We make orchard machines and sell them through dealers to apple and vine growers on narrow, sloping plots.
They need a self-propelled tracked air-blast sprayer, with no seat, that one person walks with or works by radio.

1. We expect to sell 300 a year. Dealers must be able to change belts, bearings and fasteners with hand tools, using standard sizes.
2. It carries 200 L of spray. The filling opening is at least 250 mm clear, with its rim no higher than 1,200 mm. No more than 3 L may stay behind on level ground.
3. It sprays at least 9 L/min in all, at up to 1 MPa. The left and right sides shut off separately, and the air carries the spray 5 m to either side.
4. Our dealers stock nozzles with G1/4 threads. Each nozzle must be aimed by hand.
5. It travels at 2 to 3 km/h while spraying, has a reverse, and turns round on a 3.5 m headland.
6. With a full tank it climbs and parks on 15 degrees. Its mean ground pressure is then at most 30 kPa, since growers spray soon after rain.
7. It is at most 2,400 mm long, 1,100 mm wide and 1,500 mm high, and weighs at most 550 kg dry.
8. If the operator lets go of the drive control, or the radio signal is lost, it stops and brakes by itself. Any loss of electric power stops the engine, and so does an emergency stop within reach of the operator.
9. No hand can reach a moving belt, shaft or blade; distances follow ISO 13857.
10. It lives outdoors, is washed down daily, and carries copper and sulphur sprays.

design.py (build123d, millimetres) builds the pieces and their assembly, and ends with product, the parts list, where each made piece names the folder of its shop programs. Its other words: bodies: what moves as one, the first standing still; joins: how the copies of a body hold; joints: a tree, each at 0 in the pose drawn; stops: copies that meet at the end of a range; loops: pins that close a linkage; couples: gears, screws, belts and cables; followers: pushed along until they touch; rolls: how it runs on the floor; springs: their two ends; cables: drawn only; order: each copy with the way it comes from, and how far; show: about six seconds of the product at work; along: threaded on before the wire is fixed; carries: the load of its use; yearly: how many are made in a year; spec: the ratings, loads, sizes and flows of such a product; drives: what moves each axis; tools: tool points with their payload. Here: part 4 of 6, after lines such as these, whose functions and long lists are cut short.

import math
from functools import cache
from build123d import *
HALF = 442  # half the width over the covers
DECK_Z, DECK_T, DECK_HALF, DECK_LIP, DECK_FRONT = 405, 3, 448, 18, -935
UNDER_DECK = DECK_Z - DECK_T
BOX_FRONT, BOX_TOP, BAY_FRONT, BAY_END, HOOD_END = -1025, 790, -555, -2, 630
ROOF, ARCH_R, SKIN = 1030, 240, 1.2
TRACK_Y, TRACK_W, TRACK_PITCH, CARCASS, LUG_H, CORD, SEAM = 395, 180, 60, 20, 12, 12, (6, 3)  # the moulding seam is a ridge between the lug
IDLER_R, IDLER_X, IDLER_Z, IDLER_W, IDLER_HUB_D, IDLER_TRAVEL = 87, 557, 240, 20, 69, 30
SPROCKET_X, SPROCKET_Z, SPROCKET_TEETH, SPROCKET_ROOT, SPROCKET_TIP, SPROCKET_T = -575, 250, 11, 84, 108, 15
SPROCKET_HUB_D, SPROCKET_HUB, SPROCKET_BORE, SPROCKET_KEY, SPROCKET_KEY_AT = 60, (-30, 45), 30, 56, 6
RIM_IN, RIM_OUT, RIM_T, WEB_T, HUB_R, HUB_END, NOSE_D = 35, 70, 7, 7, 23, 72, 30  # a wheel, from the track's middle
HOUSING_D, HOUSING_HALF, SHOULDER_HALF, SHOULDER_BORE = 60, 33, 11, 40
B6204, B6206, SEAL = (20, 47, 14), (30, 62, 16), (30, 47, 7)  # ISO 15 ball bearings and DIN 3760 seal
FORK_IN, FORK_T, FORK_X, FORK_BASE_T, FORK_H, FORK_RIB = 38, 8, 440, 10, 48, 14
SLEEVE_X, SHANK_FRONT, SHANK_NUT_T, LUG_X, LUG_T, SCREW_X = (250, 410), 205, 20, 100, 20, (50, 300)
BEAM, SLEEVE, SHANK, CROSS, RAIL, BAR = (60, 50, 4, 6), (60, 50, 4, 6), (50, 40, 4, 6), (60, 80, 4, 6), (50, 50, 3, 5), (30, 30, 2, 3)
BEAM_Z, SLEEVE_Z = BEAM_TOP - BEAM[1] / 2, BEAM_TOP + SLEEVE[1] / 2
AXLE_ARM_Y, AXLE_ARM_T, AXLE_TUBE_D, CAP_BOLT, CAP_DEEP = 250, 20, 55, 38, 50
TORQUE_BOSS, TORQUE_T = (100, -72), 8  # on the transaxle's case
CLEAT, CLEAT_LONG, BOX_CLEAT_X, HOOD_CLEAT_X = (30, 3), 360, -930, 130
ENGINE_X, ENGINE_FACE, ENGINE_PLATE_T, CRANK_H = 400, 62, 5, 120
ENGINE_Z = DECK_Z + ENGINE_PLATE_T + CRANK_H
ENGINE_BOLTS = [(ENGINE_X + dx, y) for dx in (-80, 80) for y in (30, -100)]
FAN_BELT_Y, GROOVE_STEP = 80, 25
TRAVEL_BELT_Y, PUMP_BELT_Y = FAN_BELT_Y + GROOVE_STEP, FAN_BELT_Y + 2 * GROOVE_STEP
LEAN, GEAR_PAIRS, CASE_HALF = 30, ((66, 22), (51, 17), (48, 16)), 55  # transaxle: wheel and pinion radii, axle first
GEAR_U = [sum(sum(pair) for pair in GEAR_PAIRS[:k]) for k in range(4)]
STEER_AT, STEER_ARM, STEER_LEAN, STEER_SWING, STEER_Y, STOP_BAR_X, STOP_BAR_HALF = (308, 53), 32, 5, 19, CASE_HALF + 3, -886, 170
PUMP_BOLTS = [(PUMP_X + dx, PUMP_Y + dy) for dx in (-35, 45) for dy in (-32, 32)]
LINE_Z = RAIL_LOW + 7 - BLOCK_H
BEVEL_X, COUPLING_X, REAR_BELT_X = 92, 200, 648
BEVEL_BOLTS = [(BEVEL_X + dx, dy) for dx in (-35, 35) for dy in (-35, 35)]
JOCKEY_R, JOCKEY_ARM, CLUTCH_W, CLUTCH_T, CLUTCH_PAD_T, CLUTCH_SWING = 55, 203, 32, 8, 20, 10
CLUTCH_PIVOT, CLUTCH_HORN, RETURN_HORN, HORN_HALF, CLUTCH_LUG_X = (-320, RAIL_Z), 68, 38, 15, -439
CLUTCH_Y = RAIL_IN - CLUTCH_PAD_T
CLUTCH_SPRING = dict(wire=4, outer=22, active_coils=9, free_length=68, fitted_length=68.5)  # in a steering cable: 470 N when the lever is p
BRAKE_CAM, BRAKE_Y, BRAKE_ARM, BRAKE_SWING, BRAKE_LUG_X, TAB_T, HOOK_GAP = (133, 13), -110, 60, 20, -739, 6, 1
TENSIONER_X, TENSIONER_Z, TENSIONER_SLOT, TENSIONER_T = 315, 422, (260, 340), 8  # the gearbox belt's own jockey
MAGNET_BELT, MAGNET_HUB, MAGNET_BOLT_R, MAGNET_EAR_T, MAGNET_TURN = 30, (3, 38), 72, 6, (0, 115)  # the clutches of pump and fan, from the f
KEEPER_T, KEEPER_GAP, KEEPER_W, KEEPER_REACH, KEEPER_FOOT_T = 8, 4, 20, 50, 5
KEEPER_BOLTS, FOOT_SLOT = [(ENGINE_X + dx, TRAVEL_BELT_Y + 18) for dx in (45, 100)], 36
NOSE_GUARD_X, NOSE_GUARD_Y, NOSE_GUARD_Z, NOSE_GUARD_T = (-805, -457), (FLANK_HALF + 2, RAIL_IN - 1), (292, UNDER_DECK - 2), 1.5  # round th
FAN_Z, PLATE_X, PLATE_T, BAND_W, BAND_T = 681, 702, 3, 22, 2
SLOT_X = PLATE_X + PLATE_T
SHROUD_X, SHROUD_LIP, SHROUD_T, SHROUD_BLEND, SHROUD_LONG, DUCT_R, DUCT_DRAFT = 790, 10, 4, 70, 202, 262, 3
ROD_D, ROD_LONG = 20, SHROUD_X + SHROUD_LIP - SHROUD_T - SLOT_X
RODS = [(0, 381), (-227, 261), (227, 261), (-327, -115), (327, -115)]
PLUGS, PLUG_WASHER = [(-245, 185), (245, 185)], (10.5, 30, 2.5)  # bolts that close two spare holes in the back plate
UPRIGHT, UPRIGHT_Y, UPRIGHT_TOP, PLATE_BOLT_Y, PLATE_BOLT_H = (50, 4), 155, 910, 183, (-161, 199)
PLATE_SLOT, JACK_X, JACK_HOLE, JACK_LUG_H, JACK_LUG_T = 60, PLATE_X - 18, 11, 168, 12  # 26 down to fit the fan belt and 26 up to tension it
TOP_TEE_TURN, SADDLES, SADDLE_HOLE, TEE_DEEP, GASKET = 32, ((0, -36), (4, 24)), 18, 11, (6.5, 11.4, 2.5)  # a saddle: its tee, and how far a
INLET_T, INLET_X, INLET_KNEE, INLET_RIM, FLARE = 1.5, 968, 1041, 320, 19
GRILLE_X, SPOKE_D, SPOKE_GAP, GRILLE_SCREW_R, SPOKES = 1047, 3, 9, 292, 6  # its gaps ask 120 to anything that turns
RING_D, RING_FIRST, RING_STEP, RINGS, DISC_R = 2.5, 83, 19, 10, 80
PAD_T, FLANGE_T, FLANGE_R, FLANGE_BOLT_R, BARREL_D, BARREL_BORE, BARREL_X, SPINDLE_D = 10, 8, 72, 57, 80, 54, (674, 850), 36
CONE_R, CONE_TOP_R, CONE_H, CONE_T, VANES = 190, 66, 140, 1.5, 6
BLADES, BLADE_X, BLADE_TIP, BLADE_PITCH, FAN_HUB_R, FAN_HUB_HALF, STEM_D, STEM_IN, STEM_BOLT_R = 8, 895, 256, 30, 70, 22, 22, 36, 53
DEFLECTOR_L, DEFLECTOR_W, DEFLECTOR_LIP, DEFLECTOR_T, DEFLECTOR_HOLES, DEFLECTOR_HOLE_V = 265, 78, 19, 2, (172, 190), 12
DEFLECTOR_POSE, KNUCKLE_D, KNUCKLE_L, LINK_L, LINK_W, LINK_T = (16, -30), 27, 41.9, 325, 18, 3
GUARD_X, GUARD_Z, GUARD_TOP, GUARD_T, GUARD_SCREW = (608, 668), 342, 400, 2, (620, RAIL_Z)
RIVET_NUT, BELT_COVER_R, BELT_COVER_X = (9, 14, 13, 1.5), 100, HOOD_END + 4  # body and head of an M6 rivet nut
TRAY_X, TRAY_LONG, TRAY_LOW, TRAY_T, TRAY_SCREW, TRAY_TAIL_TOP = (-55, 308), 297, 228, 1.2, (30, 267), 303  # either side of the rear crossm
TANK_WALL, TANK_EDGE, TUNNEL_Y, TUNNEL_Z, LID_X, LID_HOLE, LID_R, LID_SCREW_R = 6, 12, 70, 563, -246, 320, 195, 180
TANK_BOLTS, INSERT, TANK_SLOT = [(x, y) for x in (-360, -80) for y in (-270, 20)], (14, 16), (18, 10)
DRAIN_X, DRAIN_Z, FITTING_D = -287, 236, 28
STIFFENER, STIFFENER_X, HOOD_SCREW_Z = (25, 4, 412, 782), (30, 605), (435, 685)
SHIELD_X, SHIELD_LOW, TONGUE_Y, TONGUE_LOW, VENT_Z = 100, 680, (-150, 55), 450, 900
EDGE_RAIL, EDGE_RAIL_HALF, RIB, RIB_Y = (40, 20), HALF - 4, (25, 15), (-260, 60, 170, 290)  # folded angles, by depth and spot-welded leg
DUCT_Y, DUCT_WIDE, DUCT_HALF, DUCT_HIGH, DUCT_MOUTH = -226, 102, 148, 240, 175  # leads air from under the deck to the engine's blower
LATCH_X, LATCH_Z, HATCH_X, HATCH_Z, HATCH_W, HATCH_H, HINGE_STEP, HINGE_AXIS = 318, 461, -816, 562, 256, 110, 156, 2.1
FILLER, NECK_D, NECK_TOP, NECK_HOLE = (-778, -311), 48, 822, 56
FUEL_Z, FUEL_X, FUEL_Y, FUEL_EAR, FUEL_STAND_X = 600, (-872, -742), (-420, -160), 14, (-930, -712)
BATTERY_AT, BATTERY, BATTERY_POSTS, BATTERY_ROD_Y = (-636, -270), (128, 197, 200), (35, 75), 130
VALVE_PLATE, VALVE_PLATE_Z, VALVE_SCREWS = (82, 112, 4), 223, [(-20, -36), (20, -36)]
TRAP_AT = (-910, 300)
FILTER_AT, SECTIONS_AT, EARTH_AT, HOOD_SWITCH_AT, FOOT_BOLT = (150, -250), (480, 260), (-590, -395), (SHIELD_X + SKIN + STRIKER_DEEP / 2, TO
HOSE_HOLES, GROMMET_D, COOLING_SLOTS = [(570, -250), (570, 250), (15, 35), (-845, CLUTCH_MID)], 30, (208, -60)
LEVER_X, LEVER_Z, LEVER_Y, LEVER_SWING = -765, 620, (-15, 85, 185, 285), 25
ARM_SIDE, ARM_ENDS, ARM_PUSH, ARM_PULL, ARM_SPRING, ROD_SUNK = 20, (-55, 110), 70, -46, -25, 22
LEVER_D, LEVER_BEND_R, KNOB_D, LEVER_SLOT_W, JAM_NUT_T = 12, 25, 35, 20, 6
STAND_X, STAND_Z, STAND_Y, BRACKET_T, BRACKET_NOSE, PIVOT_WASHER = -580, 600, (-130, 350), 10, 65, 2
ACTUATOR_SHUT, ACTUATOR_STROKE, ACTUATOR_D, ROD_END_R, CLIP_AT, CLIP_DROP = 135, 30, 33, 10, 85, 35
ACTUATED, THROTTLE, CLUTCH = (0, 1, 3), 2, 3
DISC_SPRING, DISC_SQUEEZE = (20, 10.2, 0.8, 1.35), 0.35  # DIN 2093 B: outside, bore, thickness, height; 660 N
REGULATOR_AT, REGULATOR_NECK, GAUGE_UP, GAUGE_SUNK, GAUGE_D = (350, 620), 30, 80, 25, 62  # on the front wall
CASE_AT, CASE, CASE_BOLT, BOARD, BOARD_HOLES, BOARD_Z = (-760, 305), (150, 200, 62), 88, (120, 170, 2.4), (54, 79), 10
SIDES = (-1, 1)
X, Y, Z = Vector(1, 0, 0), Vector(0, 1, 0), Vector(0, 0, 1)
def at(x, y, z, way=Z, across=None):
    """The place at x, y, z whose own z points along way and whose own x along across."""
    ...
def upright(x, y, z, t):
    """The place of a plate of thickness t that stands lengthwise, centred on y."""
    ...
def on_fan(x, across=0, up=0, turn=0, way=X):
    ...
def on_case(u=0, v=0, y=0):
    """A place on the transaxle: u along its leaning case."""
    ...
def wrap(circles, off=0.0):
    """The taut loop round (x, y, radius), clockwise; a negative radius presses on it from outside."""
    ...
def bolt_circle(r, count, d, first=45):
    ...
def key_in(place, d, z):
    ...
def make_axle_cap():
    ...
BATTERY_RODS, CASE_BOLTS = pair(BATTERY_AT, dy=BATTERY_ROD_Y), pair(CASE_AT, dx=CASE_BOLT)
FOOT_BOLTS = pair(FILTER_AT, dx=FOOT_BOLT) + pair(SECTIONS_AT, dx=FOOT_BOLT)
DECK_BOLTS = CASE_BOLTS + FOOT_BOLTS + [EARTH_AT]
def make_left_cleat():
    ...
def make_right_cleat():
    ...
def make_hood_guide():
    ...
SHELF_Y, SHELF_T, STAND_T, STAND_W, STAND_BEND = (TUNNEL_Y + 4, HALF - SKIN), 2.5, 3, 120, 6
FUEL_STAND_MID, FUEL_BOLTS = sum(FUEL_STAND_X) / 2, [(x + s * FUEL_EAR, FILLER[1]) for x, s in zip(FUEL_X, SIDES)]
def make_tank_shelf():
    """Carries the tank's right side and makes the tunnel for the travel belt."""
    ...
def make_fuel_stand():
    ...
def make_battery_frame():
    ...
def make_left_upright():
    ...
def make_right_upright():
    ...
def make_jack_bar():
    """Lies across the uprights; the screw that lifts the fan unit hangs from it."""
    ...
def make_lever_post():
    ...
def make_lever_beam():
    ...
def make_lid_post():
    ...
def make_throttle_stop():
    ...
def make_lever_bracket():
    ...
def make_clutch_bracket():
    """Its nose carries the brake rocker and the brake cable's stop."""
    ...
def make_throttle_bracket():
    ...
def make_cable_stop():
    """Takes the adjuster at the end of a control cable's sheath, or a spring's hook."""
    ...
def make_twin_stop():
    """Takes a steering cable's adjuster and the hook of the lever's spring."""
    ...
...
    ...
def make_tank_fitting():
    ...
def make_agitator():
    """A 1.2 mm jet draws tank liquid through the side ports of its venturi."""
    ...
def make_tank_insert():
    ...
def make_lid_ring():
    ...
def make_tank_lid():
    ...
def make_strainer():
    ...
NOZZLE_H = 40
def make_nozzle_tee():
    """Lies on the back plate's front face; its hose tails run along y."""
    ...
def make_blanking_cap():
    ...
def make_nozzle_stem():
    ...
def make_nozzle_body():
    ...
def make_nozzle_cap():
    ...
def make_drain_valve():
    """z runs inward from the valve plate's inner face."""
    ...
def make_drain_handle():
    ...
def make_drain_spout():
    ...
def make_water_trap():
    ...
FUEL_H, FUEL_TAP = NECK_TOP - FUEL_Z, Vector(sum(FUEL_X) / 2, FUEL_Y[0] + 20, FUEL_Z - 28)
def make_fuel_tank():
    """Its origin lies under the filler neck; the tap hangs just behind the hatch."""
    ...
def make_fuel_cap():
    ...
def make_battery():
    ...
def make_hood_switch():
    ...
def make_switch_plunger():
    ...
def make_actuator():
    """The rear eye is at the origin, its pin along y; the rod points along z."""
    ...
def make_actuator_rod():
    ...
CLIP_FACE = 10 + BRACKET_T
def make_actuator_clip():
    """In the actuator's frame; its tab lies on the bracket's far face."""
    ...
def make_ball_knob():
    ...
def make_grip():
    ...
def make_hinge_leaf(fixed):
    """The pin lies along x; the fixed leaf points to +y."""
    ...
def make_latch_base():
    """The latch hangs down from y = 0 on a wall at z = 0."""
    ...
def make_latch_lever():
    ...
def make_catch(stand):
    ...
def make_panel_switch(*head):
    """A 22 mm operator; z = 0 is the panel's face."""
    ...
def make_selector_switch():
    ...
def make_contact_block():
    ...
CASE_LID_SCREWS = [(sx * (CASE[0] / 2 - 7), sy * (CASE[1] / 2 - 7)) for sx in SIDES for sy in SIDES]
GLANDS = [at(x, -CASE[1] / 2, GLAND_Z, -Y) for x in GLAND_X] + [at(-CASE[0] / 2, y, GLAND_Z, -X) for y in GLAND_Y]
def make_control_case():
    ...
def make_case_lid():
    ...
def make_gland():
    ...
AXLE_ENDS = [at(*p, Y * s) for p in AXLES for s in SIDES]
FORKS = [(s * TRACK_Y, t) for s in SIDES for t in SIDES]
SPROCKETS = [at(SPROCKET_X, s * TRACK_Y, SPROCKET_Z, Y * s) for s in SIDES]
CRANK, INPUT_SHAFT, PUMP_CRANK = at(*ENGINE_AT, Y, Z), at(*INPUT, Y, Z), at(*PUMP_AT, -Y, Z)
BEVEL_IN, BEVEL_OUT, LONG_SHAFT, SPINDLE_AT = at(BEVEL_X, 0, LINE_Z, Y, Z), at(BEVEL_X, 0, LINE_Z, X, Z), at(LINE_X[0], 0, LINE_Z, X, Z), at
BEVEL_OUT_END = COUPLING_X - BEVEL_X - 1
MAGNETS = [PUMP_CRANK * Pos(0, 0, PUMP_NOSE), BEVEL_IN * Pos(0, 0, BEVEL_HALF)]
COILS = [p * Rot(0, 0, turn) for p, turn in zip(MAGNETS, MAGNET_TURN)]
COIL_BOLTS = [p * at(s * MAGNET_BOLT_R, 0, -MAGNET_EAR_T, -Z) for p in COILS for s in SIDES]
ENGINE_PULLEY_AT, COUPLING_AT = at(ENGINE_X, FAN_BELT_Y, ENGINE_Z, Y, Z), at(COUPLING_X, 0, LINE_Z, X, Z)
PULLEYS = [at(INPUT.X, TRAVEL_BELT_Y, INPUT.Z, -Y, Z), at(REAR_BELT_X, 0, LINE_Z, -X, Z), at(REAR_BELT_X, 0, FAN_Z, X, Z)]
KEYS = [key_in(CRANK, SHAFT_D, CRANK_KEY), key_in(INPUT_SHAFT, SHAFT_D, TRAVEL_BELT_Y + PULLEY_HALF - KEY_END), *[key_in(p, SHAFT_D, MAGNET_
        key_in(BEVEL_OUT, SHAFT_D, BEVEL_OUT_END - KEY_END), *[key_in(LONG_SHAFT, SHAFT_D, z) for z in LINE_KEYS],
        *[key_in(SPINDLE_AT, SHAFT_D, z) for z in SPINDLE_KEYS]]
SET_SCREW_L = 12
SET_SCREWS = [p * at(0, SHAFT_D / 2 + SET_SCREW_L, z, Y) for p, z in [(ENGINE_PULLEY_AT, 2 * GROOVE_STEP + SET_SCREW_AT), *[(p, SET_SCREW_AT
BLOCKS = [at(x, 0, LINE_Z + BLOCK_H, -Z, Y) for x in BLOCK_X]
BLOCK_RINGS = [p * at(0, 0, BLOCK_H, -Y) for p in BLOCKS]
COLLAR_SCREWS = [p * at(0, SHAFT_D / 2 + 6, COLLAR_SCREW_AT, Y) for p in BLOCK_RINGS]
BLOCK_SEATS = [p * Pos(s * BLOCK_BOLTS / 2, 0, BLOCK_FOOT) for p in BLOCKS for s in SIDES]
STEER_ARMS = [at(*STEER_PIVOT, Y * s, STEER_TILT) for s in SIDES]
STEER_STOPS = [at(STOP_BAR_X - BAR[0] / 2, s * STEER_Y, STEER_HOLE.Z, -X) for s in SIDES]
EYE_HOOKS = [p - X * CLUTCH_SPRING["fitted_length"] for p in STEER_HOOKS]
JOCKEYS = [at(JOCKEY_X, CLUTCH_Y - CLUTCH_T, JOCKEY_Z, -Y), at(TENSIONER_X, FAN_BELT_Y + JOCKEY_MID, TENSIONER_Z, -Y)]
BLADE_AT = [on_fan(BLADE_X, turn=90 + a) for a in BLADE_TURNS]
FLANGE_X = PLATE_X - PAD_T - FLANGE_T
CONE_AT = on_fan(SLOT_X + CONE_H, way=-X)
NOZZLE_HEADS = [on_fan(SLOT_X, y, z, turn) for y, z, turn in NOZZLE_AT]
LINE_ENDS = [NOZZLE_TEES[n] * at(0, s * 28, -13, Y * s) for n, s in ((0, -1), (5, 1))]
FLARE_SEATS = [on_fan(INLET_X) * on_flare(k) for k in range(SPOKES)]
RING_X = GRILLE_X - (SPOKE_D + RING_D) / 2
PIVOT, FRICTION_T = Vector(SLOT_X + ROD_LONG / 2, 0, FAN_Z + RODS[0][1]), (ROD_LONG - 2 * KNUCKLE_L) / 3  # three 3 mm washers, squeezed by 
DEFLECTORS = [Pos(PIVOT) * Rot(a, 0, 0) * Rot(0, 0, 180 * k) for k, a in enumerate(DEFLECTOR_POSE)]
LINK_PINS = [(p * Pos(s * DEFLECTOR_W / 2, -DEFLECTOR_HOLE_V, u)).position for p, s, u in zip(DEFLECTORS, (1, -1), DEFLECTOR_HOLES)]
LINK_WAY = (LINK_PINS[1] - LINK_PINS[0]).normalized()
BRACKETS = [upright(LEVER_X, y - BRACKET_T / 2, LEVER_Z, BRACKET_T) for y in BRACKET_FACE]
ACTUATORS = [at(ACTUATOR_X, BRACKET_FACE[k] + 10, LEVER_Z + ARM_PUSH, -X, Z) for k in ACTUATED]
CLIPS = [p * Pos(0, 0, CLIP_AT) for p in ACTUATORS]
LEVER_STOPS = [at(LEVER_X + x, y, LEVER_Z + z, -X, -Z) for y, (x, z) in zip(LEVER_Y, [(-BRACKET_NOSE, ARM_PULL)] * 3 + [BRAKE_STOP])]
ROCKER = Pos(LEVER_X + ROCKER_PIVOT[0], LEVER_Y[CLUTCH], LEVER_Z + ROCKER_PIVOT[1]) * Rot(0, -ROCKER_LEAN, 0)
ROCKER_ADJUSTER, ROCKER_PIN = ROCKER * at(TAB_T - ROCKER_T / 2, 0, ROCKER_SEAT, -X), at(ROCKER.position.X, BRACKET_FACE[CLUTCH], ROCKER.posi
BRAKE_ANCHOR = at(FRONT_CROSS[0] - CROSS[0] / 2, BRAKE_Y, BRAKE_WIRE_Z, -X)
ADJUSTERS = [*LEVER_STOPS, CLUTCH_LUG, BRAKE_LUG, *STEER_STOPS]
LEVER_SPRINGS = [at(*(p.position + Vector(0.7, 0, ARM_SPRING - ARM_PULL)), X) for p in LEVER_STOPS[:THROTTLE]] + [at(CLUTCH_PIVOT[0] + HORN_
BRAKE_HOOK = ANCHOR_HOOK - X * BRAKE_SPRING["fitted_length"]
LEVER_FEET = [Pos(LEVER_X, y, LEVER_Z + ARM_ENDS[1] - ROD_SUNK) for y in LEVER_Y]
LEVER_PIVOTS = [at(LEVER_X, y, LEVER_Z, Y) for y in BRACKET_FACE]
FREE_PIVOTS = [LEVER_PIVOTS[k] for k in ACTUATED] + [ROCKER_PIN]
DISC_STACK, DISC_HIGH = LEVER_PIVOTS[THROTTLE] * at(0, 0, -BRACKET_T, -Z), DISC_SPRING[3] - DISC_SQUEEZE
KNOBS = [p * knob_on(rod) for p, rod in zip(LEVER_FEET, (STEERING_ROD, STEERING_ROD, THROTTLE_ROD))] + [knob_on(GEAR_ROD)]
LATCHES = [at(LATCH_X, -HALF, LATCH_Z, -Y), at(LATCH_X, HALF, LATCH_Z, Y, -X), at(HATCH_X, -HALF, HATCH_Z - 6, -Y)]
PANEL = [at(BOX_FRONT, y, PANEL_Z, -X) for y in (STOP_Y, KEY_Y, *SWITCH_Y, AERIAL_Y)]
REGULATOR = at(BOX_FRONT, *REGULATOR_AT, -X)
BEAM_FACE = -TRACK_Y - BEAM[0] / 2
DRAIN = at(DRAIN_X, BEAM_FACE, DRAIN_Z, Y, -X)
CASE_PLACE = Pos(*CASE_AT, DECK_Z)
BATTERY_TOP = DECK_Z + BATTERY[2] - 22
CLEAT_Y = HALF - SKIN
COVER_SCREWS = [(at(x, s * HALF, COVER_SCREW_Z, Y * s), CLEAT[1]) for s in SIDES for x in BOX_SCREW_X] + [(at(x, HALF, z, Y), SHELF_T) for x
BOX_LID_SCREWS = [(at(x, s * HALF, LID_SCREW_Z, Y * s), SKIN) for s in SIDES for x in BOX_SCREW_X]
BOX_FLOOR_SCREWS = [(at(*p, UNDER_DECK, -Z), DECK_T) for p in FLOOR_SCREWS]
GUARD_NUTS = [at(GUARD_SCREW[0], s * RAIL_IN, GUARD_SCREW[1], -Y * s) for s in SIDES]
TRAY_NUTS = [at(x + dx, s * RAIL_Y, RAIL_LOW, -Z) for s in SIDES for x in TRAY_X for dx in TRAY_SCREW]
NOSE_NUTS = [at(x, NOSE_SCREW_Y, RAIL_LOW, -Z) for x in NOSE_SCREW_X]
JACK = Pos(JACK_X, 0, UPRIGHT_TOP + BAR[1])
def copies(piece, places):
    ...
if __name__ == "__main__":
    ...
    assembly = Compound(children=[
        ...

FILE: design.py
        at(STOP_BAR_X, -STOP_BAR_HALF, DECK_Z + BAR[1] / 2, Y) * make_stop_bar(),  # Stop bar-1
        *copies(make_steering_stop(), STEER_STOPS),  # Steering stop
        at(0, FAN_BELT_Y + JOCKEY_MID + TENSIONER_T, TENSIONER_Z, -Y) * make_jockey_bracket(),  # Jockey bracket-1
        at(ENGINE_X, DUCT_Y, DECK_Z, -Y) * make_duct_face(),  # Duct face-1
        at(ENGINE_X, DUCT_Y - SKIN, DECK_Z, -Y) * make_intake_duct(),  # Intake duct-1
        at(ENGINE_X, DUCT_Y - DUCT_WIDE + SKIN, DECK_Z, -Y) * make_duct_back(),  # Duct back-1
        at(BOX_CLEAT_X, -CLEAT_Y, DECK_Z, X) * make_left_cleat(),  # Left cleat-1
        at(BOX_CLEAT_X, CLEAT_Y, DECK_Z, X, Z) * make_right_cleat(),  # Right cleat-1
        *copies(make_hood_guide(), [at(HOOD_CLEAT_X, -CLEAT_Y + 0.5, DECK_Z, X), at(HOOD_CLEAT_X, CLEAT_Y - 0.5, DECK_Z, X, Z)]),  # Hood guide
        Pos(0, sum(SHELF_Y) / 2, TUNNEL_Z) * make_tank_shelf(),  # Tank shelf-1
        Pos(FUEL_STAND_MID, FILLER[1], FUEL_Z) * make_fuel_stand(),  # Fuel stand-1
        Pos(*BATTERY_AT, DECK_Z) * make_battery_frame(),  # Battery frame-1
        at(PLATE_X, -UPRIGHT_Y, UNDER_DECK, Z, -X) * make_left_upright(),  # Left upright-1
        at(PLATE_X, UPRIGHT_Y, UNDER_DECK, Z, Y) * make_right_upright(),  # Right upright-1
        at(JACK_X, UPRIGHT_Y + 10, UPRIGHT_TOP + BAR[1] / 2, -Y) * make_jack_bar(),  # Jack bar-1
        *copies(make_lever_post(), [Pos(STAND_X, y, DECK_Z) for y in STAND_Y]),  # Lever post
        *copies(make_lever_beam(), [at(STAND_X, STAND_Y[0] - BAR[0], z - BAR[1] / 2, Y) for z in (STAND_Z, BOX_TOP - SKIN)]),  # Lever beam
        *copies(make_lid_post(), [Pos(STAND_X, y, STAND_Z) for y in STAND_Y]),  # Lid post
        at(LEVER_X + LEVER_D / 2, LEVER_Y[THROTTLE], BOX_TOP - SKIN - BAR[1] / 2, X) * make_throttle_stop(),  # Throttle stop-1
        *copies(make_lever_bracket(), BRACKETS[:THROTTLE]),  # Lever bracket
        BRACKETS[CLUTCH] * make_clutch_bracket(),  # Clutch bracket-1
        BRACKETS[THROTTLE] * make_throttle_bracket(),  # Throttle bracket-1
        *copies(make_cable_stop(), [*LEVER_STOPS[THROTTLE:], BRAKE_ANCHOR]),  # Cable stop
        *copies(make_twin_stop(), LEVER_STOPS[:THROTTLE]),  # Twin stop
        *copies(make_weld_nut(), [p * at(0, 0, -SKIN - t, -Z) for p, t in COVER_SCREWS]),  # Weld nut
        *copies(make_rivet_nut(), GUARD_NUTS + TRAY_NUTS + NOSE_NUTS),  # Rivet nut
        *copies(make_grommet(GROMMET_D, 20, DECK_T), [Pos(*p, DECK_Z) for p in HOSE_HOLES]),  # Grommet
        # running gear
        *copies(make_track(), [at(0, s * TRACK_Y, 0, -Y) for s in SIDES]),  # Track
        *copies(make_outer_ring(B6204), [p * Pos(0, 0, SHOULDER_HALF) for p in AXLE_ENDS]),  # Wheel bearing outer
        *copies(make_inner_ring(B6204), [p * Pos(0, 0, SHOULDER_HALF) for p in AXLE_ENDS]),  # Wheel bearing inner
        *copies(ring(SEAL[0], SEAL[1] + 0.2, SEAL[2]), [p * Pos(0, 0, HOUSING_HALF - SEAL[2]) for p in AXLE_ENDS]),  # Wheel seal
        *copies(make_wheel_axle(), AXLE_ENDS[:20:2]),  # Wheel axle
        *copies(make_road_wheel(), AXLE_ENDS[:16]),  # Road wheel
        *copies(make_top_roller(), AXLE_ENDS[16:20]),  # Top roller
        *copies(make_idler(), AXLE_ENDS[20::2]),  # Idler
        *copies(make_idler_axle(), AXLE_ENDS[20::2]),  # Idler axle
        *copies(make_idler_spacer(), AXLE_ENDS[20:]),  # Idler spacer
        *copies(make_nut(16, True), [p * Pos(0, 0, HUB_END) for p in AXLE_ENDS[:20]] + [p * Pos(0, 0, FORK_IN + FORK_T + 3) for p in AXLE_ENDS[20:]]),  # Axle nut
        *copies(make_nut_cap(), [p * Pos(0, 0, HUB_END) for p in AXLE_ENDS[:20]]),  # Nut cap
        *copies(ring(17, 50, 3), [p * Pos(0, 0, FORK_IN + FORK_T) for p in AXLE_ENDS[20:]]),  # Idler washer
        *copies(make_fork_shank(), [at(SHANK_FRONT, s * TRACK_Y, SLEEVE_Z, X) for s in SIDES]),  # Fork shank
        *copies(make_shank_nut(), [at(SHANK_FRONT + 4, s * TRACK_Y, SLEEVE_Z, X) for s in SIDES]),  # Shank nut
        *copies(make_fork_base(), [at(FORK_X, s * TRACK_Y, SLEEVE_Z, X) for s in SIDES]),  # Fork base
        *copies(make_fork_arm(), [upright(IDLER_X, y + t * (FORK_IN + FORK_T / 2), IDLER_Z, FORK_T) for y, t in FORKS]),  # Fork arm
        *copies(make_fork_rib(), [at(FORK_BACK, y + t * (FORK_IN + FORK_T), SLEEVE_Z + dz - 2.5 * t, Z * t) for y, t in FORKS for dz in (-17, 21)]),  # Fork rib
        *copies(rounds((16, SCREW_X[0] - SCREW_X[1], 0)), [at(SCREW_X[1], s * TRACK_Y, SLEEVE_Z, X) for s in SIDES]),  # Tension screw
        *copies(make_nut(16), [at(LUG_X + LUG_T / 2 + t * (LUG_T / 2 + 0.1 + k * HEXAGON[16][2]), y, SLEEVE_Z, X * t) for y, t in FORKS for k in (0, 1)]),  # Tension nut
        *copies(make_sprocket_hub(), SPROCKETS),  # Sprocket hub
        *copies(make_key(SPROCKET_KEY), [key_in(p, SPROCKET_BORE, SPROCKET_KEY_AT) for p in SPROCKETS]),  # Sprocket key
        *copies(make_sprocket(), [p * Pos(0, 0, -SPROCKET_T / 2) for p in SPROCKETS]),  # Sprocket
        *copies(ring(*HEAVY_WASHER), [p * Pos(0, 0, SPROCKET_HUB[1]) for p in SPROCKETS]),  # Sprocket washer
        *copies(make_nut(16, True), [p * Pos(0, 0, SPROCKET_HUB[1] + HEAVY_WASHER[2]) for p in SPROCKETS]),  # Sprocket nut
        # transaxle and travel belt
        on_case() * make_transaxle(),  # Transaxle case-1
        *copies(make_half_axle(), [at(SPROCKET_X, 0, SPROCKET_Z, Y * s) for s in SIDES]),  # Half axle
        on_case(GEAR_U[1]) * make_steering_shaft(),  # Steering clutch shaft-1
        on_case(GEAR_U[2]) * make_countershaft(),  # Countershaft-1
        INPUT_SHAFT * make_input_shaft(),  # Input shaft-1
        *copies(make_steering_arm(), STEER_ARMS),  # Steering arm
        at(*BRAKE_AT, -Y) * make_brake_arm(),  # Brake arm-1
        at(*BRAKE_HOOK, X) * make_brake_spring(),  # Brake spring-1
        at(SELECTOR.X, 0, SELECTOR.Z, -Y, -X) * make_selector(),  # Selector-1
        *copies(make_axle_cap(), [upright(SPROCKET_X, s * AXLE_ARM_Y, SPROCKET_Z, AXLE_ARM_T) for s in SIDES]),  # Axle cap
        *copies(make_bolt(10, 70), [at(SPROCKET_X - CAP_DEEP, s * AXLE_ARM_Y, SPROCKET_Z + t * CAP_BOLT, -X) for s in SIDES for t in SIDES]),  # Cap bolt
        on_case(*TORQUE_BOSS, -CASE_HALF - TORQUE_T) * make_bolt(10, 25),  # Torque bolt-1
        at(CLUTCH_PIVOT[0], CLUTCH_Y, CLUTCH_PIVOT[1], -Y) * make_clutch_arm(),  # Clutch arm-1
        at(CLUTCH_PIVOT[0], CLUTCH_Y, CLUTCH_PIVOT[1], -Y) * make_shoulder_screw(12, 10),  # Clutch pivot-1
        at(CLUTCH_PIVOT[0], CLUTCH_Y - CLUTCH_T, CLUTCH_PIVOT[1], -Y) * ring(12.1, 18, 1.8),  # Clutch shim-1
        *copies(make_clutch_spring(), [at(*p, X) for p in EYE_HOOKS]),  # Clutch spring
        *copies(make_cable_eye(), [at(*(p - X * CLUTCH_SPRING["wire"] / 2), -X, Z) for p in EYE_HOOKS]),  # Cable eye
        *copies(make_jockey_hub(), JOCKEYS),  # Jockey hub
        *copies(make_jockey_wheel(), JOCKEYS),  # Jockey wheel
        *copies(make_bolt(10, 50), [p * Pos(0, 0, JOCKEY_LONG) for p in JOCKEYS]),  # Jockey bolt
        *copies(make_nut(10, True), [p * at(0, 0, -t, -Z) for p, t in zip(JOCKEYS, (CLUTCH_T, TENSIONER_T))]),  # Jockey nut
        upright(ENGINE_X, TRAVEL_BELT_Y, ENGINE_Z, KEEPER_T) * make_belt_keeper(),  # Belt keeper-1
        Pos(ENGINE_X, TRAVEL_BELT_Y, DECK_Z) * make_keeper_foot(),  # Keeper foot-1
        *copies(make_bolt(8, 20), [Pos(*p, DECK_Z + KEEPER_FOOT_T) for p in KEEPER_BOLTS]),  # Keeper bolt
        *copies(make_nut(8, True), [at(*p, UNDER_DECK, -Z) for p in KEEPER_BOLTS]),  # Keeper nut
        at(0, TRAVEL_BELT_Y, 0, -Y) * v_belt(TRAVEL_LOOP),  # Travel belt-1
        Pos() * make_nose_guard(),  # Nose guard-1
        at(NOSE_GUARD_X[0] - NOSE_GUARD_T, 0, 0, X) * make_nose_guard_end(),  # Nose guard end-1
        # engine, pump and fan drive
        Pos(ENGINE_AT) * make_engine(),  # Engine-1
        Pos(ENGINE_AT) * make_engine_cowl(),  # Engine cowl-1
        Pos(ENGINE_AT) * make_air_cleaner(),  # Air cleaner-1
        Pos(ENGINE_AT) * make_silencer(),  # Silencer-1
        CRANK * make_crankshaft(),  # Crankshaft-1
        Pos() * make_tail_pipe(),  # Tail pipe-1
        *copies(make_washer(10), [at(*p, UNDER_DECK, -Z) for p in ENGINE_BOLTS + PUMP_BOLTS]),  # Foot washer
        *copies(make_bolt(10, 30), [at(*p, UNDER_DECK - 2, -Z) for p in ENGINE_BOLTS]),  # Engine bolt
        *copies(make_bolt(10, 25), [at(*p, UNDER_DECK - 2, -Z) for p in PUMP_BOLTS]),  # Pump bolt
        ENGINE_PULLEY_AT * make_engine_pulley(),  # Engine pulley-1
        *copies(make_pulley(), PULLEYS),  # Pulley
        *copies(make_clutch_coil(), COILS),  # Clutch coil
        *copies(make_clutch_pulley(), MAGNETS),  # Clutch pulley
        *copies(make_bolt(6, 14), COIL_BOLTS),  # Coil bolt
        *copies(ring(8.4, 30, 1.5), [p * Pos(0, 0, MAGNET_HUB[1]) for p in MAGNETS]),  # Shaft washer
        *copies(make_button_screw(8, 20), [p * Pos(0, 0, MAGNET_HUB[1] + 1.5) for p in MAGNETS]),  # Shaft screw
        *copies(make_key(), KEYS),  # Key
        *copies(built([rounds((8, -SET_SCREW_L, 0))], [hexagon(4, -4, 0)]), SET_SCREWS),  # Set screw
        Pos(PUMP_AT) * make_pump(),  # Pump-1
        Pos(PUMP_AT) * make_pump_head(),  # Pump head-1
        PUMP_CRANK * make_pump_crank(),  # Pump crank-1
        at(0, PUMP_BELT_Y, 0, -Y) * v_belt(PUMP_LOOP),  # Pump belt-1
        Pos(BEVEL_X, 0, LINE_Z) * make_angle_gearbox(),  # Angle gearbox-1
        BEVEL_IN * make_angle_input(),  # Angle input-1
        BEVEL_OUT * make_angle_output(BEVEL_OUT_END),  # Angle output-1
        *copies(make_bolt(8, 20), [Pos(*p, DECK_Z) for p in BEVEL_BOLTS]),  # Gearbox bolt
        at(0, FAN_BELT_Y, 0, -Y) * v_belt(BEVEL_LOOP),  # Gearbox belt-1
        COUPLING_AT * make_coupling(),  # Chain coupling-1
        LONG_SHAFT * make_long_shaft(),  # Long shaft-1
        *copies(make_pillow_block(), BLOCKS),  # Pillow block
        *copies(make_pillow_block_ring(), BLOCK_RINGS),  # Pillow block ring
        *copies(built([rounds((6, -6, 0))], [hexagon(3, -2.3, 0)]), COLLAR_SCREWS),  # Collar screw
        *copies(make_washer(10), BLOCK_SEATS),  # Block washer
        *copies(make_bolt(10, 30), [p * Pos(0, 0, 2) for p in BLOCK_SEATS]),  # Block bolt
        at(REAR_BELT_X, 0, 0, X) * v_belt(FAN_LOOP),  # Fan belt-1
        at(GUARD_X[0], 0, GUARD_Z, X) * make_guard_band(),  # Guard band-1
        at(GUARD_X[1] - GUARD_T, 0, GUARD_Z, X) * make_guard_face(),  # Guard face-1
        *copies(make_belly_tray(), [Pos(x, 0, 0) for x in TRAY_X]),  # Belly tray
        at(TRAY_X[0] - TRAY_T, 0, 0, X) * make_tray_end(),  # Tray end-1
        at(TRAY_X[1] + TRAY_LONG, 0, 0, X) * make_tray_tail(),  # Tray tail-1
        *copies(make_bolt(6, 20), [p * Pos(0, 0, RIVET_NUT[3] + t) for nuts, t in ((GUARD_NUTS, GUARD_T), (TRAY_NUTS, TRAY_T), (NOSE_NUTS, NOSE_GUARD_T)) for p in nuts]),  # Guard bolt
        # fan unit
        on_fan(PLATE_X) * make_back_plate(),  # Back plate-1
        on_fan(PLATE_X - BAND_W) * make_rim_band(),  # Rim band-1
        on_fan(PLATE_X) * make_fan_floor(),  # Fan floor-1
        on_fan(PLATE_X - PAD_T) * make_spindle_pad(),  # Spindle pad-1
        on_fan(BELT_COVER_X) * make_belt_cover(),  # Belt cover-1
        Pos(JACK_X, 0, FAN_Z + JACK_LUG_H) * make_jack_lug(),  # Jack lug-1
        JACK * make_washer(10),  # Jack washer-1
        JACK * Pos(0, 0, WASHER[10][2]) * make_bolt(10, 120),  # Jack screw-1
        CONE_AT * make_air_cone(),  # Air cone-1
        *copies(make_guide_vane(), [CONE_AT * Rot(0, 0, k * 360 / VANES) * at(0, 1, 0, -Y) for k in range(VANES)]),  # Guide vane
        *copies(make_washer(8), [on_fan(SLOT_X, *p) for p in PLATE_BOLTS]),  # Plate washer
        *copies(make_bolt(8, 20), [on_fan(SLOT_X + WASHER[8][2], *p) for p in PLATE_BOLTS]),  # Plate bolt

        *copies(make_nut(8, True), [on_fan(PLATE_X - UPRIGHT[1], *p, way=-X) for p in PLATE_BOLTS]),  # Plate nut
        *copies(ring(*PLUG_WASHER), [on_fan(SLOT_X, *p) for p in PLUGS]),  # Plug washer
        *copies(make_bolt(10, 20), [on_fan(SLOT_X + PLUG_WASHER[2], *p) for p in PLUGS]),  # Plug bolt
        *copies(make_nut(10, True), [on_fan(PLATE_X, *p, way=-X) for p in PLUGS]),  # Plug nut
        on_fan(BARREL_MID) * make_spindle_barrel(),  # Spindle barrel-1
        on_fan(FLANGE_X) * make_spindle_flange(),  # Spindle flange-1
        *copies(make_bolt(8, 16), [on_fan(FLANGE_X, y, z, way=-X) for y, z, _ in bolt_circle(FLANGE_BOLT_R, 4, 0)]),  # Flange bolt
        *copies(make_outer_ring(B6206), [on_fan(BARREL_MID + s * FAN_SHOULDER, way=X * s) for s in SIDES]),  # Fan bearing outer
        *copies(make_inner_ring(B6206), [on_fan(BARREL_MID + s * FAN_SHOULDER, way=X * s) for s in SIDES]),  # Fan bearing inner
        SPINDLE_AT * make_fan_spindle(),  # Fan spindle-1
        at(BLADE_X, 0, FAN_Z, X, Z) * make_fan_hub(),  # Fan hub-1
        *copies(make_fan_blade(), [p * Rot(-BLADE_PITCH, 0, 0) for p in BLADE_AT]),  # Fan blade
        *copies(make_bolt(6, 55), [p * Pos(STEM_BOLT_R, 0, FAN_HUB_HALF) for p in BLADE_AT]),  # Blade bolt
        *copies(make_nut(6, True), [p * at(STEM_BOLT_R, 0, -FAN_HUB_HALF, -Z) for p in BLADE_AT]),  # Blade nut
        on_fan(BLADE_X + FAN_HUB_HALF) * ring(*HEAVY_WASHER),  # Hub washer-1
        on_fan(BLADE_X + FAN_HUB_HALF + HEAVY_WASHER[2]) * make_nut(16, True),  # Hub nut-1
        *copies(make_spacer_rod(), [on_fan(SLOT_X, *p) for p in RODS]),  # Spacer rod
        *copies(make_bolt(8, 16), [on_fan(PLATE_X, *p, way=-X) for p in RODS]),  # Rod bolt
        on_fan(SHROUD_X) * make_shroud(),  # Shroud-1
        *copies(ring(8.4, 24, 2), [on_fan(SHROUD_X + SHROUD_LIP, *p) for p in RODS]),  # Shroud washer
        *copies(make_bolt(8, 20), [on_fan(SHROUD_X + SHROUD_LIP + 2, *p) for p in RODS]),  # Shroud screw
        on_fan(INLET_X) * make_inlet(),  # Inlet-1
        *copies(make_spoke(), [on_fan(GRILLE_X, turn=90 + k * 360 / SPOKES) for k in range(SPOKES)]),  # Grille spoke
        on_fan(GRILLE_X + SPOKE_D / 2) * make_grille_disc(),  # Grille disc-1
        on_fan(RING_X) * make_grille_ring(1),  # Grille ring 01-1
        on_fan(RING_X) * make_grille_ring(2),  # Grille ring 02-1
        on_fan(RING_X) * make_grille_ring(3),  # Grille ring 03-1
        on_fan(RING_X) * make_grille_ring(4),  # Grille ring 04-1
        on_fan(RING_X) * make_grille_ring(5),  # Grille ring 05-1
        on_fan(RING_X) * make_grille_ring(6),  # Grille ring 06-1
        on_fan(RING_X) * make_grille_ring(7),  # Grille ring 07-1
        on_fan(RING_X) * make_grille_ring(8),  # Grille ring 08-1
        on_fan(RING_X) * make_grille_ring(9),  # Grille ring 09-1
        on_fan(RING_X) * make_grille_ring(10),  # Grille ring 10-1
        *copies(ring(5.3, 15, 1.2), [p * Pos(0, 0, SPOKE_D) for p in FLARE_SEATS]),  # Grille washer
        *copies(make_button_screw(5, 16), [p * Pos(0, 0, SPOKE_D + 1.2) for p in FLARE_SEATS]),  # Grille screw
        *copies(make_nut(5, True), [p * at(0, 0, -INLET_T - 0.05, -Z) for p in FLARE_SEATS]),  # Grille nut
        *copies(make_nozzle_tee(), NOZZLE_TEES),  # Nozzle tee
        *copies(ring(*GASKET), [p * Pos(0, 0, -TEE_DEEP - 0.25) for p in NOZZLE_TEES]),  # Nozzle gasket
        *copies(make_hose_saddle(), SADDLE_AT),  # Hose saddle
        *copies(make_button_screw(5, 12), [at(*(p + X * PLATE_T), X) for p in SADDLE_SCREWS]),  # Saddle screw
        *copies(make_nut(5, True), [at(*(p - X), -X) for p in SADDLE_SCREWS]),  # Saddle nut
        *copies(make_blanking_cap(), LINE_ENDS),  # Blanking cap
        *copies(make_nozzle_stem(), NOZZLE_HEADS),  # Nozzle stem
        *copies(make_nozzle_body(), NOZZLE_HEADS),  # Nozzle body
        *copies(make_nozzle_cap(), [p * at(0, 0, NOZZLE_H, X, Z) for p in NOZZLE_HEADS]),  # Nozzle cap
        *copies(make_deflector(), DEFLECTORS),  # Deflector
        *copies(make_knuckle(), [p * at(-FRICTION_T / 2, 0, 0, -X) for p in DEFLECTORS]),  # Knuckle
        *copies(ring(ROD_D + 1, KNUCKLE_D - 0.4, 3, -1.5), [at(*(PIVOT + X * k * (KNUCKLE_L + FRICTION_T)), X) for k in (-1, 0, 1)]),  # Friction washer
        at(*(LINK_PINS[0] + LINK_WAY * 62), X, LINK_WAY) * make_slotted_link(),  # Slotted link-1
        *copies(make_button_screw(5, 16), [at(*(p + X * LINK_T), X) for p in LINK_PINS]),  # Link screw
        *copies(make_nut(5, True), [at(*(p - X * DEFLECTOR_T), -X) for p in LINK_PINS]),  # Link nut
        # tank and plumbing
        Pos() * make_tank(),  # Tank-1
        *copies(make_tank_insert(), [Pos(*p, DECK_Z) for p in TANK_BOLTS]),  # Tank insert
        *copies(ring(8.4, 24, 2), [at(*p, UNDER_DECK, -Z) for p in TANK_BOLTS]),  # Tank washer
        *copies(make_bolt(8, 20), [at(*p, UNDER_DECK - 2, -Z) for p in TANK_BOLTS]),  # Tank bolt
        *copies(make_tank_fitting(), FITTINGS),  # Tank fitting
        AGITATOR_AT * make_agitator(),  # Agitator-1
        Pos(LID_X, 0, ROOF) * make_lid_ring(),  # Lid ring-1
        *copies(make_button_screw(5, 20), [Pos(*p, ROOF + 4) for p in LID_SCREWS]),  # Ring screw
        *copies(ring(5.3, 15, 1.2), [at(*p, ROOF - TANK_WALL, -Z) for p in LID_SCREWS]),  # Ring washer
        *copies(make_nut(5, True), [at(*p, ROOF - TANK_WALL - 1.2, -Z) for p in LID_SCREWS]),  # Ring nut
        Pos(LID_X, 0, ROOF) * make_strainer(),  # Strainer-1
        Pos(LID_X, 0, ROOF) * make_tank_lid(),  # Tank lid-1
        Pos(*FILTER_AT, DECK_Z) * make_filter(),  # Suction filter-1
        Pos(*SECTIONS_AT, DECK_Z) * make_section_valves(),  # Section valves-1
        *copies(make_bolt(6, 16), [Pos(*p, DECK_Z + 5) for p in FOOT_BOLTS]),  # Foot bolt
        *copies(make_nut(6, True), [at(*p, UNDER_DECK, -Z) for p in DECK_BOLTS]),  # Deck nut
        at(DRAIN_X, BEAM_FACE, VALVE_PLATE_Z, -Y) * make_valve_plate(),  # Valve plate-1
        *copies(make_button_screw(5, 10), [at(DRAIN_X + dx, BEAM_FACE - VALVE_PLATE[2], VALVE_PLATE_Z + dz, -Y) for dx, dz in VALVE_SCREWS]),  # Valve plate screw
        DRAIN * make_drain_valve(),  # Drain valve-1
        DRAIN * at(0, 27, 42, Y) * make_drain_handle(),  # Drain handle-1
        at(DRAIN_X, BEAM_FACE - VALVE_PLATE[2], DRAIN_Z, -Y) * make_drain_spout(),  # Drain spout-1
        # front box: fuel, battery, levers and controls
        Pos(*FILLER, FUEL_Z) * make_fuel_tank(),  # Fuel tank-1
        Pos(*FILLER, FUEL_Z + FUEL_H) * make_fuel_cap(),  # Fuel cap-1
        *copies(make_bolt(6, 16), [Pos(*p, FUEL_Z + 3) for p in FUEL_BOLTS]),  # Fuel tank bolt
        *copies(make_nut(6, True), [at(*p, FUEL_Z - STAND_T, -Z) for p in FUEL_BOLTS]),  # Fuel tank nut
        Pos(*TRAP_AT, UNDER_DECK) * make_water_trap(),  # Water trap-1
        Pos(*TRAP_AT, DECK_Z) * make_nut(12),  # Trap nut-1
        Pos(*BATTERY_AT, DECK_Z) * make_battery(),  # Battery-1
        Pos(*BATTERY_AT, BATTERY_TOP) * make_battery_bar(),  # Battery bar-1
        *copies(rounds((6, -205, 0)), [Pos(*p, BATTERY_TOP + 15) for p in BATTERY_RODS]),  # Battery rod
        *copies(make_nut(6, True), [Pos(*p, BATTERY_TOP + 5) for p in BATTERY_RODS] + [at(*p, UNDER_DECK, -Z) for p in BATTERY_RODS]),  # Battery nut
        CASE_PLACE * make_control_case(),  # Control case-1
        *copies(make_bolt(6, 16), [Pos(*p, DECK_Z + 3) for p in CASE_BOLTS]),  # Case bolt
        Pos(*EARTH_AT, DECK_Z) * make_washer(6),  # Earth washer-1
        Pos(*EARTH_AT, DECK_Z + WASHER[6][2]) * make_bolt(6, 16),  # Earth bolt-1
        Pos(*HOOD_SWITCH_AT, DECK_Z) * make_hood_switch(),  # Hood switch-1
        Pos(*HOOD_SWITCH_AT, DECK_Z) * make_switch_plunger(),  # Switch plunger-1
        at(*HOOD_SWITCH_AT, UNDER_DECK, -Z) * make_thin_nut(12, JAM_NUT_T),  # Switch nut-1
        *copies(make_cable_tie(), [at(STAND_X, y + 25, STAND_Z - BAR[1] / 2, -Y) for y in LEVER_Y[:3]]),  # Cable tie
        CASE_PLACE * Pos(0, 0, BOARD_Z) * make_relay_board(),  # Relay board-1
        *copies(make_button_screw(3, 6), [CASE_PLACE * Pos(*p, BOARD_Z + BOARD[2]) for p in BOARD_SCREWS]),  # Board screw
        *copies(make_gland(), [CASE_PLACE * p for p in GLANDS]),  # Gland
        CASE_PLACE * Pos(0, 0, CASE[2]) * make_case_lid(),  # Case lid-1
        *copies(make_button_screw(4, 12), [CASE_PLACE * Pos(*p, CASE[2] + 4) for p in CASE_LID_SCREWS]),  # Case lid screw
        *copies(make_lever_arm(), [Pos(LEVER_X, y, LEVER_Z) for y in LEVER_Y]),  # Lever arm
        ROCKER * make_brake_rocker(),  # Brake rocker-1
        *copies(make_shoulder_screw(10, 25), FREE_PIVOTS),  # Lever pivot
        *copies(make_washer(10), [p * Pos(0, 0, z) for p in FREE_PIVOTS for z in (0, PIVOT_WASHER + ARM_SIDE + 0.5)]),  # Pivot washer
        *copies(ring(10.2, 20, PIVOT_WASHER), [LEVER_PIVOTS[THROTTLE] * Pos(0, 0, z) for z in (0, PIVOT_WASHER + ARM_SIDE)]),  # Throttle washer
        LEVER_PIVOTS[THROTTLE] * Pos(0, 0, ARM_SIDE + 2 * PIVOT_WASHER) * make_bolt(10, 55),  # Throttle bolt-1
        *copies(make_disc_spring(), [DISC_STACK * at(0, 0, DISC_HIGH - s * DISC_SPRING[3], Z * s) for s in (1, -1)]),  # Disc spring
        DISC_STACK * Pos(0, 0, 2 * DISC_HIGH) * make_washer(10),  # Disc washer-1
        DISC_STACK * Pos(0, 0, 2 * DISC_HIGH + WASHER[10][2]) * make_nut(10, True),  # Throttle nut-1
        *copies(make_cable_adjuster(), [*ADJUSTERS, ROCKER_ADJUSTER]),  # Cable adjuster
        *copies(make_thin_nut(8, 4), [p * Pos(0, 0, z) for p in ADJUSTERS for z in (TAB_T, -4)] + [ROCKER_ADJUSTER * Pos(0, 0, TAB_T)]),  # Adjuster nut
        *copies(make_lever_spring(), LEVER_SPRINGS),  # Lever spring
        *copies(make_actuator(), ACTUATORS),  # Actuator
        *copies(make_actuator_rod(), ACTUATORS),  # Actuator rod
        *copies(make_shoulder_screw(6, 20), [p * at(0, -10, 0, Y) for p in ACTUATORS]),  # Actuator pin
        *copies(make_actuator_clip(), CLIPS),  # Actuator clip
        *copies(make_bolt(6, 12), [p * at(-CLIP_DROP, -CLIP_FACE - 2, 0, -Y) for p in CLIPS]),  # Clip bolt
        *copies(make_steering_rod(), LEVER_FEET[:THROTTLE]),  # Steering rod
        LEVER_FEET[THROTTLE] * make_throttle_rod(),  # Throttle rod-1
        *copies(make_thin_nut(12, JAM_NUT_T), [p * Pos(0, 0, ROD_SUNK) for p in LEVER_FEET] + [at(*(SELECTOR - X * 24), -X)]),  # Jam nut
        LEVER_FEET[3] * make_clutch_rod(),  # Clutch rod-1
        Pos() * make_gear_lever(),  # Gear lever-1
        *copies(make_ball_knob(), KNOBS),  # Ball knob
        LEVER_FEET[3] * at(*(Vector(GRIP_ROD[-1]) - Y * 72), Y) * make_grip(),  # Grip-1
        # covers
        Pos() * make_front_box(),  # Front box-1
        Pos(0, 0, DECK_Z) * make_box_floor(),  # Box floor-1
        *copies(make_edge_rail(), [at(BOX_FRONT + SKIN, EDGE_RAIL_HALF, BOX_TOP - SKIN, -Y), at(SHIELD_X, EDGE_RAIL_HALF, SHIELD_LOW, -Y, -X)]),  # Edge rail
        *copies(make_wall_rib(), [Pos(BOX_FRONT + SKIN, y, DECK_Z + SKIN) for y in RIB_Y]),  # Wall rib
        Pos(0, 0, BOX_TOP) * make_box_lid(),  # Box lid-1
        *copies(make_weld_nut(), [p * at(0, 0, -SKIN - t, -Z) for p, t in BOX_LID_SCREWS + BOX_FLOOR_SCREWS]),  # Lid nut
        Pos(*FILLER, BOX_TOP) * make_grommet(NECK_HOLE, NECK_D - 1.4, SKIN),  # Neck grommet-1
        at(HATCH_X, SKIN - HALF, HATCH_Z, -Y) * make_hatch(),  # Hatch-1
        at(HATCH_X, SKIN - HALF, HATCH_Z - HATCH_H / 2 - 1.5, Y) * make_hatch_stop(),  # Hatch stop-1
        *copies(make_hinge_leaf(True), HINGES),  # Hinge fixed leaf
        *copies(make_hinge_leaf(False), HINGES),  # Hinge moving leaf
        *copies(make_rivet(SKIN + 1), BOX_RIVETS + HATCH_RIVETS),  # Hinge rivet
        *copies(make_panel_switch((20, 11, 20), (40, 20, 34), (32, 34, 39)), PANEL[:1]),  # Stop button
        *copies(make_panel_switch((20, 11, 16), (6, 16, 34)), PANEL[1:2]),  # Key switch
        *copies(make_selector_switch(), PANEL[2:-1]),  # Selector switch
        *copies(make_panel_switch((12, 11, 48)), PANEL[-1:]),  # Aerial
        *copies(make_contact_block(), PANEL[:-1]),  # Contact block
        PANEL[-1] * ring(22, 29, 6, -SKIN - 6),  # Aerial nut-1
        REGULATOR * make_regulator(),  # Regulator-1
        REGULATOR * make_regulator_knob(),  # Regulator knob-1
        REGULATOR * built([hexagon(38, 0, 6)], [rounds((REGULATOR_NECK, 0, 6))]),  # Regulator nut-1
        REGULATOR * Pos(0, -GAUGE_UP, -GAUGE_SUNK) * make_gauge(),  # Gauge-1
        at(0, HALF, 0, -Y) * make_skirt(),  # Skirt-1
        *copies(make_button_screw(5, 10), [p for p, _ in COVER_SCREWS + BOX_LID_SCREWS + BOX_FLOOR_SCREWS]),  # Cover screw
        Pos() * make_hood(),  # Hood-1
        at(HOOD_END - SKIN, 0, 0, X) * make_hood_wall(),  # Hood wall-1
        at(SHIELD_X, 0, 0, X) * make_heat_shield(),  # Heat shield-1
        Pos(SHIELD_X + SKIN, 0, 0) * make_striker(),  # Striker-1
        *copies(make_hood_stiffener(), [upright(x, s * (CLEAT_Y - STIFFENER[1] / 2), 0, STIFFENER[1]) for s in SIDES for x in STIFFENER_X]),  # Hood stiffener
        *copies(make_button_screw(4, 6), [at(x, s * HALF, z, Y * s) for s in SIDES for x in STIFFENER_X for z in HOOD_SCREW_Z]),  # Hood screw
        *copies(make_latch_base(), LATCHES),  # Latch base
        *copies(make_latch_lever(), LATCHES),  # Latch lever
        *copies(make_catch(DECK_HALF - HALF), LATCHES[:2]),  # Hood catch
        LATCHES[2] * make_catch(0),  # Hatch catch-1
    ])


# ---------------------------------------------------------------- the product
def of(name, *numbers):
    return [f"{name}-{k}" for k in numbers]


def every(name, count):
    return of(name, *range(1, count + 1))


def made(names, material, finish, folder=None, **more):
    return {n: {"folder": folder or n.lower().replace(" ", "_"), "material": material, "finish": finish, **more} for n in names.split(", ")}


def sold(names, what, finish=None, material=None, grams=None, threads=None, **more):
    facts = {"bought": what, "finish": finish, "material": material, "grams": grams, "threads": threads, **more}
    return {n: {k: v for k, v in facts.items() if v is not None} for n in names.split(", ")}


def thread(d, place, length, male=False, pitch=None):
    return {"male": male, "d": d, "pitch": pitch or PITCH[d], "from": place.position, "to": (place * Pos(0, 0, length)).position}


def shoulder_screw(name, d, length, grams):
    size, long = SHOULDER[d][:2]
    return sold(name, f"shoulder screw {d} x {length}, M{size}, ISO 7379, 12.9", "blackened steel", "alloy steel 12.9", grams, [thread(size, at(0, 0, 0, -Z), long, True)])


def belt(name, loop):
    """A belt that a jockey bends backward is a wrapped one; the others are cogged."""
    length, kind = wrap(loop).length, "wrapped aramid-cord V-belt A" if any(r < 0 for *_, r in loop) else "cogged V-belt AX"
    return sold(name, f"{kind}{round((length - 30) / 25.4)}, 13 x 8", "black rubber", "rubber", round(0.105 * length))


STEEL, SHEET, STAINLESS, BLACK, CREAM, RED, MIRROR = "mild steel S235", "steel DC01", "stainless steel 304", "#1c1c1e paint", "#e6e1cf paint", "#c8281e paint", "polished stainless steel"
ENGINE = "petrol engine 420 cc, 8.5 kW at 3600 rpm, shaft 25 mm, fuel lift pump, 12 V starter and 18 A charging coil with regulator-rectifier"
TRANSAXLE = "track transaxle gearbox 27:1 with reverse, a steering clutch and disc brake for each track, drum brake and neutral switch"
BEVEL = "right-angle gearbox 1:1, 6 kW, shafts 25 mm"
PUMP = "three-plunger pump 15 L/min at 1800 rpm, 1 MPa, with air chamber"
MAGNET = "electromagnetic clutch 12 V, 30 W, 60 N m, bore 25, with 160 mm A pulley"
REGULATOR_UNIT, HOOD_SWITCH_UNIT = "panel-mounted pressure regulator, 0 to 1.6 MPa, 25 L/min, with bypass", "sealed plunger switch 12 V, 1 A, normally open, M12 stem"
ACTUATOR = "electric linear actuator 12 V, 3 A, 400 N, 30 mm/s, stroke 30, with ball end and end switches"
NOZZLE = "swivel nozzle body G1/4 with friction detent, anti-drip cap and flat-fan tip, 1.04 L/min"
JOCKEY_UNIT, BLOCK_UNIT = "flat idler pulley 110 x 18 with ball bearing and 10 mm bush", "cast-iron pillow block ball bearing, bore 25, with grub screw collar"
DRAIN_UNIT, LATCH_UNIT, HINGE_UNIT = "PVC ball valve G3/4 with hose tail", "weld-on toggle latch 75 x 20 with key lock, stainless", "butt hinge 50 x 32 x 1 with six holes, stainless"
RING_NAMES = [f"Grille ring {k:02d}" for k in range(1, RINGS + 1)]
G14, G34 = (13, 1.337), (26.4, 1.814)

PIECES = {
    **made("Left track beam, Right track beam, Beam cap, Keel, Roller post, Wheel housing, Idler sleeve, Screw lug, Front crossmember, Rear crossmember, Gusset, Front post, Rear post, Rail, Rear bar, "
           "Nose gusset, Deck brace, Axle arm, Bearing bridge, Clutch pad, Deck, Engine plate, Left cleat, Right cleat, Hood guide, Tank shelf, Fuel stand, Battery frame, Left upright, Right upright, Lever post, Lever beam, "
           "Lid post, Throttle stop, Lever bracket, Throttle bracket, Cable stop, Spring lug, Torque bracket, Fork shank, Shank nut, Fork base, Fork arm, Fork rib, Axle cap, Clutch arm, Belt keeper, Keeper foot, "
           "Guard band, Guard face, Spindle barrel, Spindle flange, Spacer rod, Battery bar, Hanger, Clutch lug, Brake lug, Twin stop, Jockey bracket, Jack bar, "
           "Post tab, Deck bearer, Engine prop, Gearbox rib, Bridge web, Clutch bracket, Stop bar, Steering stop", STEEL, BLACK),
    **made("Duct face, Intake duct, Duct back, Belly tray, Tray end, Tray tail, Pulley screen, Pulley hood, Nose guard, Nose guard end", SHEET, BLACK),
    **made("Steering rod, Throttle rod, Clutch rod, Gear lever", "steel C45", BLACK),
    **made("Clutch spring, Brake spring, Lever spring", "spring steel", "blackened steel"),
    **made("Sprocket", "wear steel 450 HB", BLACK), **made("Sprocket hub", "structural steel S355", BLACK),
    **made("Road wheel, Top roller, Idler, Pulley, Engine pulley", "cast iron", "#2a2b2e paint"),
    **made("Wheel axle, Idler axle, Long shaft, Fan spindle", "steel C45", "bright steel"),
    **made("Idler spacer, Lever arm, Brake rocker", STEEL, "zinc steel"),
    **made("Back plate, Rim band, Fan floor, Belt cover, Spindle pad, Jack lug, Guide vane", STEEL, CREAM),
    **made("Air cone", SHEET, CREAM),
    **made("Inlet, Deflector", SHEET, RED),
    **made("Knuckle", STEEL, RED),
    **made("Shroud", "ASA", "#e6e1cf plastic"),
    **made("Fan hub", "aluminium 6061-T6", "aluminium"),
    **made("Fan blade", "PA6-GF30", "#c4c6c8 plastic"),
    **made(", ".join(["Grille spoke", "Grille disc", *RING_NAMES]), STEEL, "#e4e6e8 paint"),
    **made("Tank", "HDPE", "#e9e9e4 plastic"),
    **made("Hood, Hood wall, Heat shield, Skirt, Front box, Box lid, Hatch, Slotted link", STAINLESS, MIRROR),
    **made("Hood stiffener, Hatch stop, Box floor, Edge rail, Wall rib, Striker", STAINLESS, "stainless steel"),
    **made("Tail pipe", STAINLESS, "blackened steel"),
    **made("Valve plate", STEEL, "white paint"),
    **made("Relay board", "FR4", "green"),
    **sold("Track", f"rubber track {TRACK_W} x {TRACK_PITCH} x {TRACK_LINKS} with steel cords and cores", "#3a352f rubber", "rubber", 19000),
    **sold("Wheel bearing outer, Wheel bearing inner", "BEARING 6204"),
    **sold("Fan bearing outer", "ball bearing 6206-2RS, 30 x 62 x 16", "bright steel", "bearing steel 100Cr6", 140),
    **sold("Fan bearing inner", "ball bearing 6206-2RS, 30 x 62 x 16", "bright steel", "bearing steel 100Cr6", 60),
    **sold("Wheel seal", "shaft seal 30 x 47 x 7, DIN 3760 A", "black rubber", "rubber NBR", 14),
    **sold("Axle nut, Sprocket nut, Hub nut", "ISO7040 M16", "#55585c paint"),
    **sold("Nut cap", "push-on cap for an M16 hexagon nut", "#2a2b2e plastic", "LDPE", 9),
    **sold("Tension nut", "ISO4032 M16", "blackened steel"),
    **sold("Tension screw", f"ROD M16x{SCREW_X[1] - SCREW_X[0]}", "blackened steel"),
    **sold("Idler washer", "large washer ISO 7093 M16, 17 x 50 x 3", "blackened steel", "steel", 41),
    **sold("Sprocket washer, Hub washer", "heavy washer DIN 6340 M16, 17 x 45 x 6", "blackened steel", "hardened steel", 64),
    **sold("Shroud washer, Tank washer", "large washer ISO 7093 M8, 8.4 x 24 x 2", "zinc steel", "steel", 6),
    **sold("Plug washer", "large washer ISO 7093 M10, 10.5 x 30 x 2.5", "blackened steel", "steel", 12), **sold("Plug bolt", "ISO4017 M10x20", "blackened steel"),
    **sold("Grille washer", "large washer ISO 7093 M5, 5.3 x 15 x 1.2", "zinc steel", "steel", 1.5),
    **sold("Friction washer", "rubber washer 21 x 26.6 x 3", "black rubber", "rubber EPDM", 1),
    **sold("Ring washer", "large washer ISO 7093 M5, 5.3 x 15 x 1.2, A2", "stainless steel", "stainless steel A2", 1.5),
    **sold("Foot washer, Block washer, Pivot washer, Jack washer, Disc washer", "ISO7089 M10"), **sold("Plate washer", "ISO7089 M8"), **sold("Earth washer", "ISO7089 M6"),
    **sold("Shaft washer", "shaft end washer 8.4 x 30 x 1.5", "zinc steel", "hardened steel", 8),
    **sold("Disc spring", "disc spring DIN 2093 B 20 x 10.2 x 0.8", "blackened steel", "spring steel", 1.5, flexible=True),
    # Screws without a locknut carry a threadlocking patch, which their names leave out
    **sold("Keel bolt", "ISO4017 M12x65"), **sold("Post bolt", "ISO4017 M12x35"), **sold("Keel nut", "ISO7040 M12"), **sold("Jack screw", "ISO4017 M10x120"), **sold("Throttle bolt", "ISO4017 M10x55"), **sold("Coil bolt", "ISO4017 M6x14"),
    **sold("Cap bolt", "ISO4017 M10x70"), **sold("Jockey bolt", "ISO4017 M10x50"), **sold("Engine bolt, Block bolt", "ISO4017 M10x30"),
    **sold("Pump bolt, Torque bolt", "ISO4017 M10x25"), **sold("Gearbox bolt, Plate bolt, Keeper bolt, Tank bolt, Shroud screw", "ISO4017 M8x20"), **sold("Flange bolt, Rod bolt", "ISO4017 M8x16"),
    **sold("Clip bolt", "ISO4017 M6x12"), **sold("Foot bolt, Fuel tank bolt, Case bolt, Earth bolt", "ISO4017 M6x16"), **sold("Guard bolt", "ISO4017 M6x20"),
    **sold("Blade bolt", "ISO4017 M6x55"), **sold("Battery rod", "ROD M6x205"),
    **sold("Jockey nut, Throttle nut, Plug nut", "ISO7040 M10"), **sold("Plate nut, Keeper nut", "ISO7040 M8"), **sold("Blade nut, Battery nut, Deck nut, Fuel tank nut", "ISO7040 M6"),
    **sold("Grille nut, Link nut, Saddle nut", "ISO7040 M5"), **sold("Ring nut", "ISO7040 M5", "stainless steel", "stainless steel A2"), **sold("Trap nut", "ISO4032 M12"), **sold("Jam nut, Switch nut", "ISO4035 M12"),
    **sold("Weld nut", "square weld nut DIN 928 M5", BLACK, "steel", 1.7, [thread(5, at(0, 0, 0), 4.2)]),
    **sold("Lid nut", "square weld nut DIN 928 M5, A2", "stainless steel", "stainless steel A2", 1.7, [thread(5, at(0, 0, 0), 4.2)]),
